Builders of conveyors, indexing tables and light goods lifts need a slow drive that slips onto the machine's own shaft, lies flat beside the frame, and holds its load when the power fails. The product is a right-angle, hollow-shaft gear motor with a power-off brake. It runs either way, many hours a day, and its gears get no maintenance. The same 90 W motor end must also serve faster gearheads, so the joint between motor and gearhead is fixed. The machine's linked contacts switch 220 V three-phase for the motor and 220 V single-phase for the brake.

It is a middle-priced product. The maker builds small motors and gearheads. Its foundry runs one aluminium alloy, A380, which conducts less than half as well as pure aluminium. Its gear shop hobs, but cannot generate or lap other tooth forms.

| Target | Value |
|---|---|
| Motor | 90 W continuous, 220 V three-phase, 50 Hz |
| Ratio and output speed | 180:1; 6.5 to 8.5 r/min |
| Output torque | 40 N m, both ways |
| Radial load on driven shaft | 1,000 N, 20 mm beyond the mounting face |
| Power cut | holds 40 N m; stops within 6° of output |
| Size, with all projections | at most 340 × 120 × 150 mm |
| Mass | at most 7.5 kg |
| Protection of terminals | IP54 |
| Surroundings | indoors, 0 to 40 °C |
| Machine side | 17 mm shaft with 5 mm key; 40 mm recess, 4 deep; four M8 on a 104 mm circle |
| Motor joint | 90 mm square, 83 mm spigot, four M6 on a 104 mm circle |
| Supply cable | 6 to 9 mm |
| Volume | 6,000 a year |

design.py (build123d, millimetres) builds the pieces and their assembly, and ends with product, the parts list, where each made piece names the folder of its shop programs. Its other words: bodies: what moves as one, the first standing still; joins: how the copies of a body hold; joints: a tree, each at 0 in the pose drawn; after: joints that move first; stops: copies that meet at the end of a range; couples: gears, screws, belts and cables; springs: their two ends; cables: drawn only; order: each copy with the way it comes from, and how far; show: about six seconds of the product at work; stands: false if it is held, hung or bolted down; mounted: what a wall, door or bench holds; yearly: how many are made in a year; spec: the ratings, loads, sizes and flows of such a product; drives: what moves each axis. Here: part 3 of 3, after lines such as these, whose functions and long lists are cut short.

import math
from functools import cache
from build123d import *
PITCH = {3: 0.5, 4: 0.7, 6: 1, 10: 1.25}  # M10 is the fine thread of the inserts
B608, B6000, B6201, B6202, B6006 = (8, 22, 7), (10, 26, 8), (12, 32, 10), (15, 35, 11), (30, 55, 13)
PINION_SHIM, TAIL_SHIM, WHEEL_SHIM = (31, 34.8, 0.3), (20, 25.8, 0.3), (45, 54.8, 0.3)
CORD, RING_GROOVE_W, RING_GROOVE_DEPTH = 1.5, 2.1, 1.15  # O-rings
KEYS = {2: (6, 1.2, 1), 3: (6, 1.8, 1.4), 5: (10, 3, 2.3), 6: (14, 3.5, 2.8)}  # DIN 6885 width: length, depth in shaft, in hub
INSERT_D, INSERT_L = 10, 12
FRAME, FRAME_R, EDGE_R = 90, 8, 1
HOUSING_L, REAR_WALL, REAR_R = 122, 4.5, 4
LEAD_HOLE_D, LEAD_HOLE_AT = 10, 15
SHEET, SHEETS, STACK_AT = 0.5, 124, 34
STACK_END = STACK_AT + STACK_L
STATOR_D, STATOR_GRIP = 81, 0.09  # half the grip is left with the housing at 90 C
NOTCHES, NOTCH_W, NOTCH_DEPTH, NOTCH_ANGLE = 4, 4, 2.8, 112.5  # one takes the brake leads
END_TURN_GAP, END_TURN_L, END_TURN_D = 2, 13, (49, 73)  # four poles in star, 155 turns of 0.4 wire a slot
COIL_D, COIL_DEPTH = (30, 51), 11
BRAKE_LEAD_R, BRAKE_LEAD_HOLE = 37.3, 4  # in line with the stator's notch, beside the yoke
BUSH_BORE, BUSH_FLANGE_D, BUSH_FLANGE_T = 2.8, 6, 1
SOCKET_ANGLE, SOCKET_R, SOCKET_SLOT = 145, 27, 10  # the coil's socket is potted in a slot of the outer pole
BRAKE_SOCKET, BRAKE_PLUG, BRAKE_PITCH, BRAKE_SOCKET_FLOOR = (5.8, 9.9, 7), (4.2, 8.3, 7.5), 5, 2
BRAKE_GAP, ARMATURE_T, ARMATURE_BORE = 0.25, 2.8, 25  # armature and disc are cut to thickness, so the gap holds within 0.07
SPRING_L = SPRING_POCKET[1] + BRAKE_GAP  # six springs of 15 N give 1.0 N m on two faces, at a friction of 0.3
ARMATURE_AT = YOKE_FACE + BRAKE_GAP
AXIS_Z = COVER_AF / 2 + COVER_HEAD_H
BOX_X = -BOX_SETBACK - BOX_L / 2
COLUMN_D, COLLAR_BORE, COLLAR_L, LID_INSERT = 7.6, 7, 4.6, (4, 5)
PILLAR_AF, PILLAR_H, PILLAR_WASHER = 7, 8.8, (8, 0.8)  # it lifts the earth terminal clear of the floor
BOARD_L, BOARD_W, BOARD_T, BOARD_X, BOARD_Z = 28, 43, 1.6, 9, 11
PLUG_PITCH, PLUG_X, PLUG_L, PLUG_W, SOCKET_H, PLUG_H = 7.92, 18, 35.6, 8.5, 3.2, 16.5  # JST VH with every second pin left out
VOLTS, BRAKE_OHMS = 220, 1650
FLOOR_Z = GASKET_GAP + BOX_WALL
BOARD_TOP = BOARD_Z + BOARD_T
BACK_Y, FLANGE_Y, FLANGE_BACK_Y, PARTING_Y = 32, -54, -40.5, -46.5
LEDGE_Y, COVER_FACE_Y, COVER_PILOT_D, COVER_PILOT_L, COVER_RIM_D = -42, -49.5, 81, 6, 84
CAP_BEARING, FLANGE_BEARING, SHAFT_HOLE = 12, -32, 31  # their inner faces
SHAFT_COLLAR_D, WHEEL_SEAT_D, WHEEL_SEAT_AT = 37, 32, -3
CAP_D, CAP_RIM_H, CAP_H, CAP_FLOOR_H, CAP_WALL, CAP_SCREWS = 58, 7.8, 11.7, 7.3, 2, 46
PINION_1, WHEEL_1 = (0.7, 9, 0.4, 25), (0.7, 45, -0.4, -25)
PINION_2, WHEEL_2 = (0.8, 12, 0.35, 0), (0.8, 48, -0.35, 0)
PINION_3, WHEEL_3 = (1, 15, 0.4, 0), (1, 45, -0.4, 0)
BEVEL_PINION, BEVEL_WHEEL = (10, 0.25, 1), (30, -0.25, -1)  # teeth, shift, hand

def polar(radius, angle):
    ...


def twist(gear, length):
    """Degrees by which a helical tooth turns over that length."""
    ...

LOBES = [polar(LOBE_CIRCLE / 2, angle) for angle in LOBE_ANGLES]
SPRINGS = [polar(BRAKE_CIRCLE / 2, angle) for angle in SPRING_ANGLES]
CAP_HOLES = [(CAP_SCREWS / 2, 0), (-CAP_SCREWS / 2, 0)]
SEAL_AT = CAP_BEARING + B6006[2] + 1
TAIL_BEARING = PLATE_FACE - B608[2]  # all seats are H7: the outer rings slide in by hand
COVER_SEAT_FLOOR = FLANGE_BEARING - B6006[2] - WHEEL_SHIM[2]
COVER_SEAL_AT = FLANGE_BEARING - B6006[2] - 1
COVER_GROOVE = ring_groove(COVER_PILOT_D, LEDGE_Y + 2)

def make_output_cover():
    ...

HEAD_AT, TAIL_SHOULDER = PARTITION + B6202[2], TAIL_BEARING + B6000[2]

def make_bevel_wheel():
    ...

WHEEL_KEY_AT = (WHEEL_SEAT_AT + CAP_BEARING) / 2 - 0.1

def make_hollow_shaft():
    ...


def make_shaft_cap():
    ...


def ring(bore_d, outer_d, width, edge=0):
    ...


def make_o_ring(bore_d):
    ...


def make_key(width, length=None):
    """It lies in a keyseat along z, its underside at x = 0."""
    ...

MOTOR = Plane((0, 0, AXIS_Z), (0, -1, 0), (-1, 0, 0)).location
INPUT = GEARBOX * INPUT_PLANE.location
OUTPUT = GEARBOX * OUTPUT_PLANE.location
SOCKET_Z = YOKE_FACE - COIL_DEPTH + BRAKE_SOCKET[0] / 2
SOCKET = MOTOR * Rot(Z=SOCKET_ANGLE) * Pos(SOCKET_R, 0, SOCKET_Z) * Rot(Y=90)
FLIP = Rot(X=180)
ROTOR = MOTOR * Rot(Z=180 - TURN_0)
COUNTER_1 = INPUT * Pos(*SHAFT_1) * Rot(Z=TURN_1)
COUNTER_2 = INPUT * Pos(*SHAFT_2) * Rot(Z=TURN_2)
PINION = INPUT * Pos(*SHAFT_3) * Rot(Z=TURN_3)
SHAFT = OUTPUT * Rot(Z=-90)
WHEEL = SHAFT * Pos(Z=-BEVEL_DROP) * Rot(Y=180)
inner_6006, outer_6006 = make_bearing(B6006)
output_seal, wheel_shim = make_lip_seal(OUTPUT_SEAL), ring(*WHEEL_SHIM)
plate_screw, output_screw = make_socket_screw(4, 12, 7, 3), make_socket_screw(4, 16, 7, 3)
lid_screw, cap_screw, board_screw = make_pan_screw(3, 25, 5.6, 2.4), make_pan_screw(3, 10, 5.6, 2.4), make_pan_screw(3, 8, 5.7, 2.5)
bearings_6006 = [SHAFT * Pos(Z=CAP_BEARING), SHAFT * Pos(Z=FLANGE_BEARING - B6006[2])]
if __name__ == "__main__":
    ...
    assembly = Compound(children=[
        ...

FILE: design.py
        PINION * Pos(Z=HEAD_AT) * ring(*PINION_SHIM),  # Pinion shim-1
        PINION * Pos(Z=TAIL_BEARING - TAIL_SHIM[2]) * ring(*TAIL_SHIM),  # Tail shim-1
        SHAFT * make_hollow_shaft(),  # Hollow shaft-1
        WHEEL * make_bevel_wheel(),  # Bevel wheel-1
        SHAFT * Rot(Z=180) * Pos(WHEEL_SEAT_D / 2 - KEYS[6][1], 0, WHEEL_KEY_AT) * make_key(6),  # Wheel key-1
        *[place * inner_6006 for place in bearings_6006],  # Bearing 6006 inner
        *[place * outer_6006 for place in bearings_6006],  # Bearing 6006 outer
        *[OUTPUT * Pos(Z=z) * wheel_shim for z in (CAP_BEARING + B6006[2], COVER_SEAT_FLOOR)],  # Wheel shim
        OUTPUT * Pos(Z=SEAL_AT) * output_seal,  # Output seal-1
        OUTPUT * Pos(Z=COVER_SEAL_AT) * FLIP * output_seal,  # Output seal-2
        OUTPUT * make_output_cover(),  # Output cover-1
        OUTPUT * Pos(Z=COVER_GROOVE[0][1] + RING_GROOVE_W / 2) * make_o_ring(78.5),  # Cover O-ring-1
        *[OUTPUT * Pos(x, y, COVER_FACE_Y) * FLIP * output_screw for x, y in LOBES],  # Output screw
        OUTPUT * Pos(Z=BACK_Y) * make_shaft_cap(),  # Shaft cap-1
        *[OUTPUT * Pos(x, y, BACK_Y + CAP_FLOOR_H) * cap_screw for x, y in CAP_HOLES],  # Cap screw
    ])


BLUE, GREY = "#4f74b8 paint", "light grey plastic"
ALUMINIUM, GEAR_STEEL = "aluminium A380", "case-hardening steel 16MnCr5"


def made(folder, material, finish):
    return {"folder": folder, "material": material, "finish": finish}


def bought(name, material, finish, grams, **more):
    return {"bought": name, "material": material, "finish": finish, "grams": grams, **more}


def thread(male, size, start, end):
    return {"male": male, "d": size, "pitch": PITCH[size], "from": [0, 0, start], "to": [0, 0, end]}


def copies(name, count):
    return [f"{name}-{k + 1}" for k in range(count)]


def both_rings(size, number):
    return [f"Bearing {size} inner-{number}", f"Bearing {size} outer-{number}"]


def put(names, way=None, travel=0, **more):
    step = {"put": [names] if isinstance(names, str) else names, **more}
    return {**step, "from": way, "travel": travel} if way else step


def away(shaft, mate):
    """The way from one shaft of the gearbox to another."""
    return list((shaft.position - mate.position).normalized())


def hinge(name, body, place):
    axis = place.z_axis
    return {"name": name, "type": "hinge", "on": "frame", "moves": body, "at": list(axis.position), "axis": [round(v) for v in axis.direction]}


def lead(frame, diameter, colour, points):
    """A wire through (point, direction) pairs that are given in that frame."""
    return {"d": diameter, "finish": f"{colour} plastic", "through": [
        ["frame", list((frame * Pos(*point)).position), list((frame * Pos(*way)).position - frame.position)] for point, way in points]}


def into_plug(along, across, pole):
    """Up through the collar and over into one pole of the plug, in the motor's frame."""
    pad, up, loop = FRAME / 2, (0, 1, 0), 4.7
    hole = Vector(across, pad, LEAD_HOLE_AT + along)
    plug = Vector((pole - 2) * PLUG_PITCH, pad + BOARD_TOP + PLUG_H - 1, -BOX_X - PLUG_X)
    over = Vector(0.3 * plug.X, 0, 9).normalized()
    rise = plug - over * 2 * loop
    beside_board = Vector(0.7 * hole.X + 0.3 * rise.X, pad + BOARD_Z, rise.Z + 1.8)
    points = [(hole - (0, COLLAR_L + 1, 0), up), (hole + (0, FLOOR_Z - 1, 0), up), (beside_board, (rise - hole).normalized()), (rise, up),
              ((rise + plug) / 2 + (0, loop, 0), over), (plug, (0, -1, 0))]
    return [(tuple(point), tuple(way)) for point, way in points]


def motor_lead(pole, colour):
    across = 1.8 * (pole - 3)
    start = ((across, sum(END_TURN_D) / 4, STACK_AT - END_TURN_L), (0, 0, -1))
    bend = ((across, sum(END_TURN_D) / 4 + 5.5, LEAD_HOLE_AT + 0.6), (0, 1, 0))
    return lead(MOTOR, 1.5, colour, [start, bend, *into_plug(0.6, across, pole)])


def brake_lead(pole):
    """From the brake's plug round the yoke, through the bush and straight along the stator's notch."""
    side, groove, bend = 0.7 - 1.4 * pole, STATOR_D / 2 - NOTCH_DEPTH + 0.9, 4 + 1.5 * pole
    mouth, pin, forward = SOCKET_R + BRAKE_SOCKET_FLOOR + BRAKE_PLUG[2], (pole - 0.5) * BRAKE_PITCH, (0, 0, -1)

    def spot(angle, radius, aside, z):
        return (*tuple(Vector(polar(radius, angle)) + polar(aside, angle + 90))[:2], z)

    def way(angle):
        return (*polar(1, angle), 0)

    return lead(MOTOR, 1.2, "blue", [
        (spot(SOCKET_ANGLE, mouth - 1, pin, SOCKET_Z), way(SOCKET_ANGLE)), (spot(SOCKET_ANGLE, mouth + bend, pin - bend, SOCKET_Z), way(SOCKET_ANGLE - 90)),
        (spot(NOTCH_ANGLE, BRAKE_LEAD_R, side + bend, HOUSING_L + BUSH_FLANGE_T + bend), way(NOTCH_ANGLE - 90)),
        *[(spot(NOTCH_ANGLE, BRAKE_LEAD_R, side, z), forward) for z in (HOUSING_L + BUSH_FLANGE_T, HOUSING_L - REAR_WALL - 2)],
        *[(spot(NOTCH_ANGLE, groove, side, z), forward) for z in (STACK_END + END_TURN_L / 2, STACK_AT - END_TURN_L + 2)],
        ((-side - 9, groove - 5, LEAD_HOLE_AT - 1.8 + side), (1, -0.2, 0)), *into_plug(-1.8, -side, pole)])


def coil_tail(pole):
    """One end of the coil's winding, led through the potting and crimped in a pin of its socket."""
    pin = (pole - 0.5) * BRAKE_PITCH
    return lead(SOCKET, 0.6, "blue", [((0, pin, z), (0, 0, 1)) for z in (COIL_D[1] / 2 - 0.25 - SOCKET_R, BRAKE_SOCKET_FLOOR)])


PLUS_X, MINUS_X, PLUS_Y, MINUS_Y, UP = [1, 0, 0], [-1, 0, 0], [0, 1, 0], [0, -1, 0], [0, 0, 1]
STATOR_SHEETS, ROTOR_SHEETS = copies("Stator lamination", SHEETS), copies("Rotor lamination", SHEETS)
RATIOS = [wheel[1] / pinion[1] for pinion, wheel in ((PINION_1, WHEEL_1), (PINION_2, WHEEL_2), (PINION_3, WHEEL_3))]

product = {
    "name": "Right-angle hollow-shaft brake gear motor, 90 W, 180:1",
    "yearly": 6000,
    "pieces": {
        "Gear housing": made("gear_housing", ALUMINIUM, BLUE),
        "Motor housing": made("motor_housing", ALUMINIUM, BLUE),
        "Front shield": made("front_shield", ALUMINIUM, "aluminium"),
        "Bearing plate": made("bearing_plate", ALUMINIUM, "aluminium"),
        "Output cover": made("output_cover", ALUMINIUM, "aluminium"),
        "Stator lamination": made("stator_lamination", "electrical steel M400-50A", "steel"),
        "Rotor lamination": made("rotor_lamination", "electrical steel M400-50A", "steel"),  # punched oversize; the rim is ground in the finished rotor
        "Rotor cage": made("rotor_cage", ALUMINIUM, "aluminium"),  # bars and rings are sized for this alloy; the shop die-casts no rotor aluminium 99.7
        "Rotor shaft": made("rotor_shaft", GEAR_STEEL, "steel"),
        "First countershaft": made("first_countershaft", GEAR_STEEL, "steel"),
        "Second countershaft": made("second_countershaft", GEAR_STEEL, "steel"),
        "First wheel": made("first_wheel", GEAR_STEEL, "steel"),
        "Second wheel": made("second_wheel", GEAR_STEEL, "steel"),
        "Third wheel": made("third_wheel", GEAR_STEEL, "steel"),
        "Bevel pinion": made("bevel_pinion", GEAR_STEEL, "steel"),  # both bevel gears are ball-milled with crowned flanks and smoothed, not generated and lapped
        "Bevel wheel": made("bevel_wheel", GEAR_STEEL, "steel"),
        "Hollow shaft": made("hollow_shaft", "steel C45", "steel"),
        "Brake yoke": made("brake_yoke", "free-cutting steel 11SMnPb30", "zinc steel"),
        "Armature": made("armature", "steel DC01", "zinc steel"),
        "Counter plate": made("counter_plate", "steel DC01", "zinc steel"),
        "Friction disc": made("friction_disc", "bakelite", "dark brown plastic"),  # a filled phenolic brake lining, friction 0.3
        "Brake spring": made("brake_spring", "spring steel", "steel"),
        "Brake spacer": made("brake_spacer", "free-cutting steel 11SMnPb30", "zinc steel"),
        "Brake hub": made("brake_hub", "sintered steel", "steel"),
        "Fan": made("fan", "PA6-GF30", "black plastic"),
        "Fan cover": made("fan_cover", "steel DC01", BLUE),
        "Terminal base": made("terminal_base", "PC V0", GREY),
        "Terminal lid": made("terminal_lid", "PC V0", GREY),
        "Base gasket": made("base_gasket", "foam", "black foam"),  # both gaskets are closed-cell EPDM sponge
        "Lid gasket": made("lid_gasket", "foam", "black foam"),
        "Terminal board": made("terminal_board", "FR4", "green"),
        "Shaft cap": made("shaft_cap", "PA6-GF30", GREY),
        "Stator winding": bought("enamelled copper wire, class H, with slot liners: motor winding 220 V three-phase 90 W", "copper", "copper", 620),
        "Brake coil": bought("enamelled copper wire, potted: brake coil 198 V DC 24 W", "copper", "copper", 80),
        # All bearings have two rubber seals and C3 play; their balls are drawn as one ring with the outer
        "Bearing 608 inner": {"bought": "BEARING 608"},
        "Bearing 608 outer": {"bought": "BEARING 608"},
        "Bearing 6000 inner": {"bought": "BEARING 6000"},
        "Bearing 6000 outer": {"bought": "BEARING 6000"},
        "Bearing 6201 inner": {"bought": "BEARING 6201"},
        "Bearing 6201 outer": {"bought": "BEARING 6201"},
        "Bearing 6202 inner": {"bought": "BEARING 6202"},
        "Bearing 6202 outer": {"bought": "BEARING 6202"},
        "Bearing 6006 inner": bought("ball bearing 6006, 30 x 55 x 13", "steel", "steel", 36),
        "Bearing 6006 outer": bought("ball bearing 6006, 30 x 55 x 13", "steel", "steel", 80),
        "Wave washer": bought("wave spring washer for a 32 mm bearing, 1.8 free, drawn flat", "spring steel", "blackened steel", 1),
        # Shims are picked from 0.1 to 0.5 for tooth contact and 0.05 of end float. Each lies loose under an outer ring that slides out; 0.3 is drawn
        "Pinion shim": bought("bearing shim 31 x 35 x 0.3", "steel", "steel", 0.4),
        "Tail shim": bought("bearing shim 20 x 26 x 0.3", "steel", "steel", 0.5),
        "Wheel shim": bought("shim DIN 988 45 x 55 x 0.3", "steel", "steel", 1.8),
        "Rotor seal": bought("shaft lip seal 12 x 22 x 5", "rubber NBR", "black rubber", 3),
        "Output seal": bought("shaft lip seal 30 x 37 x 4", "rubber NBR", "black rubber", 3),
        "Spigot O-ring": {"bought": "ORING 80.5x1.5", "material": "rubber NBR"},
        "Cover O-ring": {"bought": "ORING 78.5x1.5", "material": "rubber NBR"},
        "Cable entry": bought("conical membrane grommet with strain relief, for a 13 mm hole and cable of 6 to 9 mm, IP54", "TPE", "light grey rubber", 1),  # its core and fingers are PP
        "First key": bought("parallel key DIN 6885 A 2 x 2 x 6", "steel", "steel", 0.2),
        "Second key": bought("parallel key DIN 6885 A 3 x 3 x 6", "steel", "steel", 0.4),
        "Third key": bought("parallel key DIN 6885 A 5 x 5 x 10", "steel", "steel", 1.8),
        "Wheel key": bought("parallel key DIN 6885 A 6 x 6 x 14", "steel", "steel", 3.6),
        "Hub key": bought("parallel key DIN 6885 A 3 x 3 x 10", "steel", "steel", 0.7),
        "Circlip": bought("circlip DIN 471 10 x 1", "spring steel", "blackened steel", 0.3, flexible=True),
        "Dowel": {"bought": "ISO2338 4x10"},
        "Stator pin": {"bought": "ISO2338 3x6"},
        "Thread insert": bought("threaded insert M6 in M10 x 1.25, 12 long", "stainless steel 304", "stainless steel", 4.5,
                                threads=[thread(True, INSERT_D, 0, INSERT_L), thread(False, 6, 0, INSERT_L)]),
        # The motor, plate, output, brake, cap and set screws come with a locking patch
        "Motor screw": {"bought": "ISO4762 M6x20", "finish": "zinc steel"},
        "Motor washer": {"bought": "ISO7089 M6", "finish": "zinc steel"},
        "Plate screw": {"bought": "ISO4762 M4x12"},
        "Output screw": {"bought": "ISO4762 M4x16", "finish": "zinc steel"},
        "Brake screw": {"bought": "ISO7045 M4x30"},
        "Base screw": bought("pan head screw M4 x 10 with captive washer and locking patch", "steel", "zinc steel", 2, threads=[thread(True, 4, 0, -9.2)]),
        "Lid screw": {"bought": "ISO7045 M3x25", "finish": "zinc steel"},
        "Cap screw": {"bought": "ISO7045 M3x10", "finish": "zinc steel"},
        "Board screw": {"bought": "TAPPING 3x8"},
        "Set screw": {"bought": "ISO4026 M4x6"},
        "Lid insert": {"bought": "INSERT M3x5"},  # its 4.6 knurl melts into the 4 mm hole, and is drawn at the hole's size
        "Cover screw": bought("pan head screw M4 x 8 with captive washer and locking patch", "steel", "zinc steel", 1.8, threads=[thread(True, 4, 0, -7.2)]),
        "Earth pillar": bought("earth pillar M4 x 8, male and female, nickel-plated, with captive toothed washer", "brass", "nickel", 3,
                               threads=[thread(True, 4, 0, -5.2), thread(False, 4, PILLAR_H, PILLAR_H - 6.5)]),
        "Earth screw": bought("earth terminal screw M4 x 6 with captive toothed washer", "steel", "zinc steel", 1.6, threads=[thread(True, 4, 0, -5.2)]),
        "Terminal block": bought("screw terminal block, 5 poles at 7.5 mm, 300 V 10 A", "PA6", "green plastic", 9),
        "Lead socket": bought("pin header JST B5P9-VH, 250 V 10 A", "PA6", "white plastic", 1.5),
        "Lead plug": bought("crimp plug JST VHR-9N, 250 V 10 A", "PA6", "white plastic", 2),
        "Brake socket": bought("keyed pin header, 2 poles at 5 mm, 250 V 3 A, for 150 C", "PBT-GF30 V0", "white plastic", 0.4),
        "Brake plug": bought("keyed crimp plug with latch, 2 poles at 5 mm, 250 V 3 A, for 150 C", "PBT-GF30 V0", "white plastic", 0.4),
        "Lead bush": bought("cable bush for a 4 mm hole", "silicone", "black rubber", 0.1),
    },

    "bodies": {
        "frame": ["Gear housing-1"],
        "output": ["Hollow shaft-1", "Bevel wheel-1", "Wheel key-1", *copies("Bearing 6006 inner", 2)],
        "bevel pinion": ["Bevel pinion-1", "Third wheel-1", "Third key-1", "Bearing 6202 inner-2", "Bearing 6000 inner-1"],
        "second countershaft": ["Second countershaft-1", "Second wheel-1", "Second key-1", "Bearing 608 inner-3", "Bearing 608 inner-4"],
        "first countershaft": ["First countershaft-1", "First wheel-1", "First key-1", "Bearing 608 inner-1", "Bearing 608 inner-2"],
        "rotor": ["Rotor shaft-1", *ROTOR_SHEETS, "Rotor cage-1", "Bearing 6202 inner-1", "Bearing 6201 inner-1", "Brake hub-1", "Hub key-1", "Circlip-1",
                  "Set screw-1", "Fan-1", "Friction disc-1"],  # the disc turns with the hexagon but floats along it
        "armature": ["Armature-1"],
    },
    "joins": [
        *[[sheet, under, "press"] for under, sheet in zip(STATOR_SHEETS, STATOR_SHEETS[1:])],  # the blanking punch presses each onto the pegs of the last
        *[[sheet, "Motor housing-1", "press"] for sheet in STATOR_SHEETS],  # shrunk in as one stack
        *[[sheet, "Rotor shaft-1", "press"] for sheet in ROTOR_SHEETS],
        *[["Rotor cage-1", sheet, "overmould"] for sheet in ROTOR_SHEETS],
        *[["Stator winding-1", sheet, "glue"] for sheet in (STATOR_SHEETS[0], STATOR_SHEETS[-1])],  # the varnish bonds it to every sheet
        ["Front shield-1", "Motor housing-1", "press"],
        ["Rotor seal-1", "Front shield-1", "press"],
        ["Output seal-1", "Gear housing-1", "press"],
        ["Output seal-2", "Output cover-1", "press"],
        ["Dowel-1", "Gear housing-1", "press"],
        ["Stator pin-1", "Motor housing-1", "press"],
        ["Brake coil-1", "Brake yoke-1", "glue"],  # potted in epoxy
        ["Brake socket-1", "Brake yoke-1", "glue"],
        ["Brake plug-1", "Brake socket-1", "press"],  # its contacts grip the pins, and a latch holds it
        ["Lead bush-1", "Motor housing-1", "press"],
        ["Circlip-1", "Rotor shaft-1", "snap"],
        ["Bearing 6202 inner-1", "Rotor shaft-1", "press"],
        ["Bearing 6201 inner-1", "Rotor shaft-1", "press"],
        *[[name, "First countershaft-1", "press"] for name in ("First wheel-1", "Bearing 608 inner-1", "Bearing 608 inner-2")],
        *[[name, "Second countershaft-1", "press"] for name in ("Second wheel-1", "Bearing 608 inner-3", "Bearing 608 inner-4")],
        *[[name, "Bevel pinion-1", "press"] for name in ("Third wheel-1", "Bearing 6202 inner-2", "Bearing 6000 inner-1")],
        *[[name, "Hollow shaft-1", "press"] for name in ("Bevel wheel-1", *copies("Bearing 6006 inner", 2))],
        *[[name, "Terminal base-1", "press"] for name in copies("Lid insert", 4)],  # set with heat
        ["Terminal block-1", "Terminal board-1", "solder"],
        ["Lead socket-1", "Terminal board-1", "solder"],
        ["Lead plug-1", "Lead socket-1", "press"],  # its contacts grip the pins, and a latch holds it
        ["Cable entry-1", "Terminal lid-1", "snap"],
    ],
    "joints": [
        {**hinge("output", "output", OUTPUT), "after": {"brake": BRAKE_GAP}},
        hinge("bevel pinion", "bevel pinion", PINION),
        hinge("second countershaft", "second countershaft", COUNTER_2),
        hinge("first countershaft", "first countershaft", COUNTER_1),
        hinge("rotor", "rotor", INPUT),
        {"name": "brake", "type": "slide", "on": "frame", "moves": "armature", "at": [-ARMATURE_AT, 0, AXIS_Z], "axis": PLUS_X, "range": [0, BRAKE_GAP]},
    ],
    "stops": [
        {"joint": "brake", "at": 0, "between": ["Armature-1", "Friction disc-1"]},
        {"joint": "brake", "at": BRAKE_GAP, "between": ["Armature-1", "Brake yoke-1"]},
    ],
    "couples": [
        {"follows": "bevel pinion", "drive": "output", "ratio": BEVEL_WHEEL[0] / BEVEL_PINION[0], "between": ["Bevel pinion-1", "Bevel wheel-1"]},
        {"follows": "second countershaft", "drive": "bevel pinion", "ratio": -RATIOS[2], "between": ["Second countershaft-1", "Third wheel-1"]},
        {"follows": "first countershaft", "drive": "second countershaft", "ratio": -RATIOS[1], "between": ["First countershaft-1", "Second wheel-1"]},
        {"follows": "rotor", "drive": "first countershaft", "ratio": -RATIOS[0], "between": ["Rotor shaft-1", "First wheel-1"]},
    ],
    "springs": [{"copy": name, "from": ["frame", [SPRING_L - ARMATURE_AT, -x, AXIS_Z + y]], "to": ["armature", [-ARMATURE_AT, -x, AXIS_Z + y]]}
                for name, (x, y) in zip(copies("Brake spring", 6), SPRINGS)],
    "drives": [{"joint": "output", "by": ["Stator winding-1", "Rotor cage-1"], "rated": 40, "peak": 40, "speed": 43, "brake": True}],
    # Motor rail: 220 V three-phase, 0.6 A (2 A starting), from the machine's motor breaker, set to that current, and its
    #   contactor to terminals U, V and W, and by the board's tracks, the plug and three leads to the winding.
    # Brake rail: 220 V single-phase, 0.12 A, from a linked contact of that contactor to terminals B1 and B2; the board's
    #   fuse and varistor guard its bridge, which gives 198 V DC, and two blue leads take it past the stator to the plug on the coil.
    # Earth: the ring lug of the supply's earth core goes under the earth screw, on a pillar that is screwed into the housing.
    # The terminals lie in the order U, V, W, B2, B1; the supply's six cores fan out in the bay between them and the entry.
    # The machine's stop button, or a trip of the breaker, drops the contactor: motor and coil lose their current, and the springs apply the brake.
    # The fan runs on the rotor. There is no encoder or sensor.
    "cables": [motor_lead(2, "black"), motor_lead(3, "white"), motor_lead(4, "red"), brake_lead(0), brake_lead(1), coil_tail(0), coil_tail(1)],
    "order": [
        put("Gear housing-1"),
        put(copies("Thread insert", 4), MINUS_X, 15),
        put("Dowel-1", MINUS_X, 25),
        put("Output seal-1", MINUS_Y, 90),
        put("Wheel shim-1", MINUS_Y, 90),
        {"group": "output shaft", "steps": [
            put("Hollow shaft-1"),
            put("Wheel key-1", [0, 0, -1], 10),
            put("Bevel wheel-1", PLUS_Y, 50),
            put(both_rings(6006, 1), PLUS_Y, 30),
            put(both_rings(6006, 2), MINUS_Y, 30)]},
        put("@output shaft", MINUS_Y, 100),
        {"group": "output cover", "steps": [put("Output cover-1"), put("Output seal-2", PLUS_Y, 25), put("Wheel shim-2", PLUS_Y, 20), put("Cover O-ring-1", PLUS_Y, 15)]},
        put("@output cover", MINUS_Y, 35),
        put(copies("Output screw", 4), MINUS_Y, 25),
        # Every bearing is pressed onto its shaft by the inner ring, on the bench.
        {"group": "bevel pinion", "steps": [
            put("Bevel pinion-1"),
            put(both_rings(6202, 2), MINUS_X, 50),
            put("Third key-1", PLUS_Y, 10),
            put("Third wheel-1", MINUS_X, 40),
            put(both_rings(6000, 1), MINUS_X, 12)]},
        {"group": "second countershaft", "steps": [
            put("Second countershaft-1"),
            put("Second key-1", list(COUNTER_2.x_axis.direction), 10),
            put("Second wheel-1", MINUS_X, 25),
            put(both_rings(608, 3), MINUS_X, 10),
            put(both_rings(608, 4), PLUS_X, 10)]},
        {"group": "first countershaft", "steps": [
            put("First countershaft-1"),
            put("First key-1", list(COUNTER_1.x_axis.direction), 10),
            put("First wheel-1", MINUS_X, 20),
            put(both_rings(608, 1), MINUS_X, 10),
            put(both_rings(608, 2), PLUS_X, 10)]},
        # The three shafts are laid in mesh and stood in the plate, which carries them into the housing.
        {"group": "gear set", "steps": [
            put("@bevel pinion"),
            put("@second countershaft", away(COUNTER_2, PINION), 20),
            put("@first countershaft", away(COUNTER_1, COUNTER_2), 20),
            put("Tail shim-1", MINUS_X, 5),
            put("Bearing plate-1", MINUS_X, 12)]},
        put("Pinion shim-1", MINUS_X, 55),
        put("@gear set", MINUS_X, 72),  # the free output turns 1.5 degrees as the spiral teeth enter; both rooms have their grease by now
        put(copies("Plate screw", 3), MINUS_X, 25),
        {"group": "rotor core", "steps": [
            put(ROTOR_SHEETS[0]),
            *[put(sheet, MINUS_X, 2) for sheet in ROTOR_SHEETS[1:]],
            put("Rotor cage-1", MINUS_X, 80)]},  # it is cast through the stack
        {"group": "rotor", "steps": [
            put("Rotor shaft-1"),
            put("@rotor core", MINUS_X, 135),
            put(both_rings(6202, 1), PLUS_X, 42),
            put(both_rings(6201, 1), MINUS_X, 60)]},
        {"group": "stator", "steps": [
            put(STATOR_SHEETS[0]),
            *[put(sheet, MINUS_X, 2) for sheet in STATOR_SHEETS[1:]],
            put("Stator winding-1", in_place="wound")]},  # the brake's two glass-sleeved leads are laced into their notch with it
        {"group": "front shield", "steps": [put("Front shield-1"), put("Rotor seal-1", PLUS_X, 12), put("Spigot O-ring-1", PLUS_X, 10)]},
        {"group": "brake magnet", "steps": [put("Brake yoke-1"), put("Brake coil-1", MINUS_X, 15), put("Brake socket-1", MINUS_X, 15)]},
        {"group": "terminal base", "steps": [put("Terminal base-1"), put(copies("Lid insert", 4), UP, 8)]},
        {"group": "terminal board", "steps": [put("Terminal board-1"), put(["Terminal block-1", "Lead socket-1"], UP, 10)]},
        {"group": "terminal lid", "steps": [put("Terminal lid-1"), put("Cable entry-1", MINUS_X, 10)]},
        {"group": "motor", "steps": [
            put("Motor housing-1"),
            put("Stator pin-1", UP, 10),
            put("@stator", PLUS_X, 115),  # into the heated housing; the crimped leads are fed out through pad and rear wall while it is open
            put("Lead bush-1", MINUS_X, 10),
            put("Wave washer-1", PLUS_X, 120),
            put("@rotor", PLUS_X, 165),
            put("@front shield", PLUS_X, 42),
            put("@brake magnet", MINUS_X, 45),
            put("Brake plug-1", list(SOCKET.z_axis.direction), 10),
            put("Hub key-1", list(ROTOR.y_axis.direction), 10),
            put("Brake hub-1", MINUS_X, 26),  # before the disc, which it centres
            put("Circlip-1", MINUS_X, 5),
            put(copies("Brake spring", 6), MINUS_X, 40),
            put("Armature-1", MINUS_X, 30),
            put(copies("Brake spacer", 3), MINUS_X, 30),
            put("Friction disc-1", MINUS_X, 25),
            put("Counter plate-1", MINUS_X, 22),
            put(copies("Brake screw", 3), MINUS_X, 35),
            put("Fan-1", MINUS_X, 15),
            put("Set screw-1", list(ROTOR.x_axis.direction), 40),
            put("Earth pillar-1", UP, 10),
            put("Base gasket-1", UP, 12),
            put("@terminal base", UP, 16),
            put([*copies("Base screw", 2), "Earth screw-1"], UP, 25),
            put("@terminal board", UP, 10),
            put(copies("Board screw", 2), UP, 15),
            put("Lead plug-1", UP, 12),
            put("Lid gasket-1", UP, 20),
            put("@terminal lid", UP, 20),
            put(copies("Lid screw", 4), UP, 30)]},
        put("@motor", MINUS_X, 25, lead=360 / twist(PINION_1, 1), at=list(INPUT.position)),
        put(copies("Motor washer", 4), MINUS_X, 10),
        put(copies("Motor screw", 4), MINUS_X, 25),
        put("Fan cover-1", MINUS_X, 58),
        *[put(name, way, 12) for name, way in zip(copies("Cover screw", 4), (MINUS_Y, UP, PLUS_Y, [0, 0, -1]))],
        put("Shaft cap-1", PLUS_Y, 10),
        put(copies("Cap screw", 2), PLUS_Y, 15),
    ],
    "show": [
        {"move": {"brake": BRAKE_GAP}, "seconds": 0.2},
        {"move": {"output": 180}, "seconds": 4.2, "steady": True},
        {"move": {"brake": 0}, "seconds": 0.3},
        {"move": {"brake": BRAKE_GAP}, "seconds": 0.2},
        {"move": {"output": 120}, "seconds": 1.4, "steady": True},
        {"move": {"brake": 0}, "seconds": 0.2},
    ],
    "stands": False,
    "mounted": ["Gear housing-1"],
    "spec": {"size": [302, 105, 131], "grams": 6700, "volts": VOLTS, "watts": 90, "ip": 54, "mates": [["Gear housing-1", "PCD 104"]],
             "loads": [{"joint": "output", "newton_metres": 40}]},  # IP54 is the rating of the terminal box alone
}
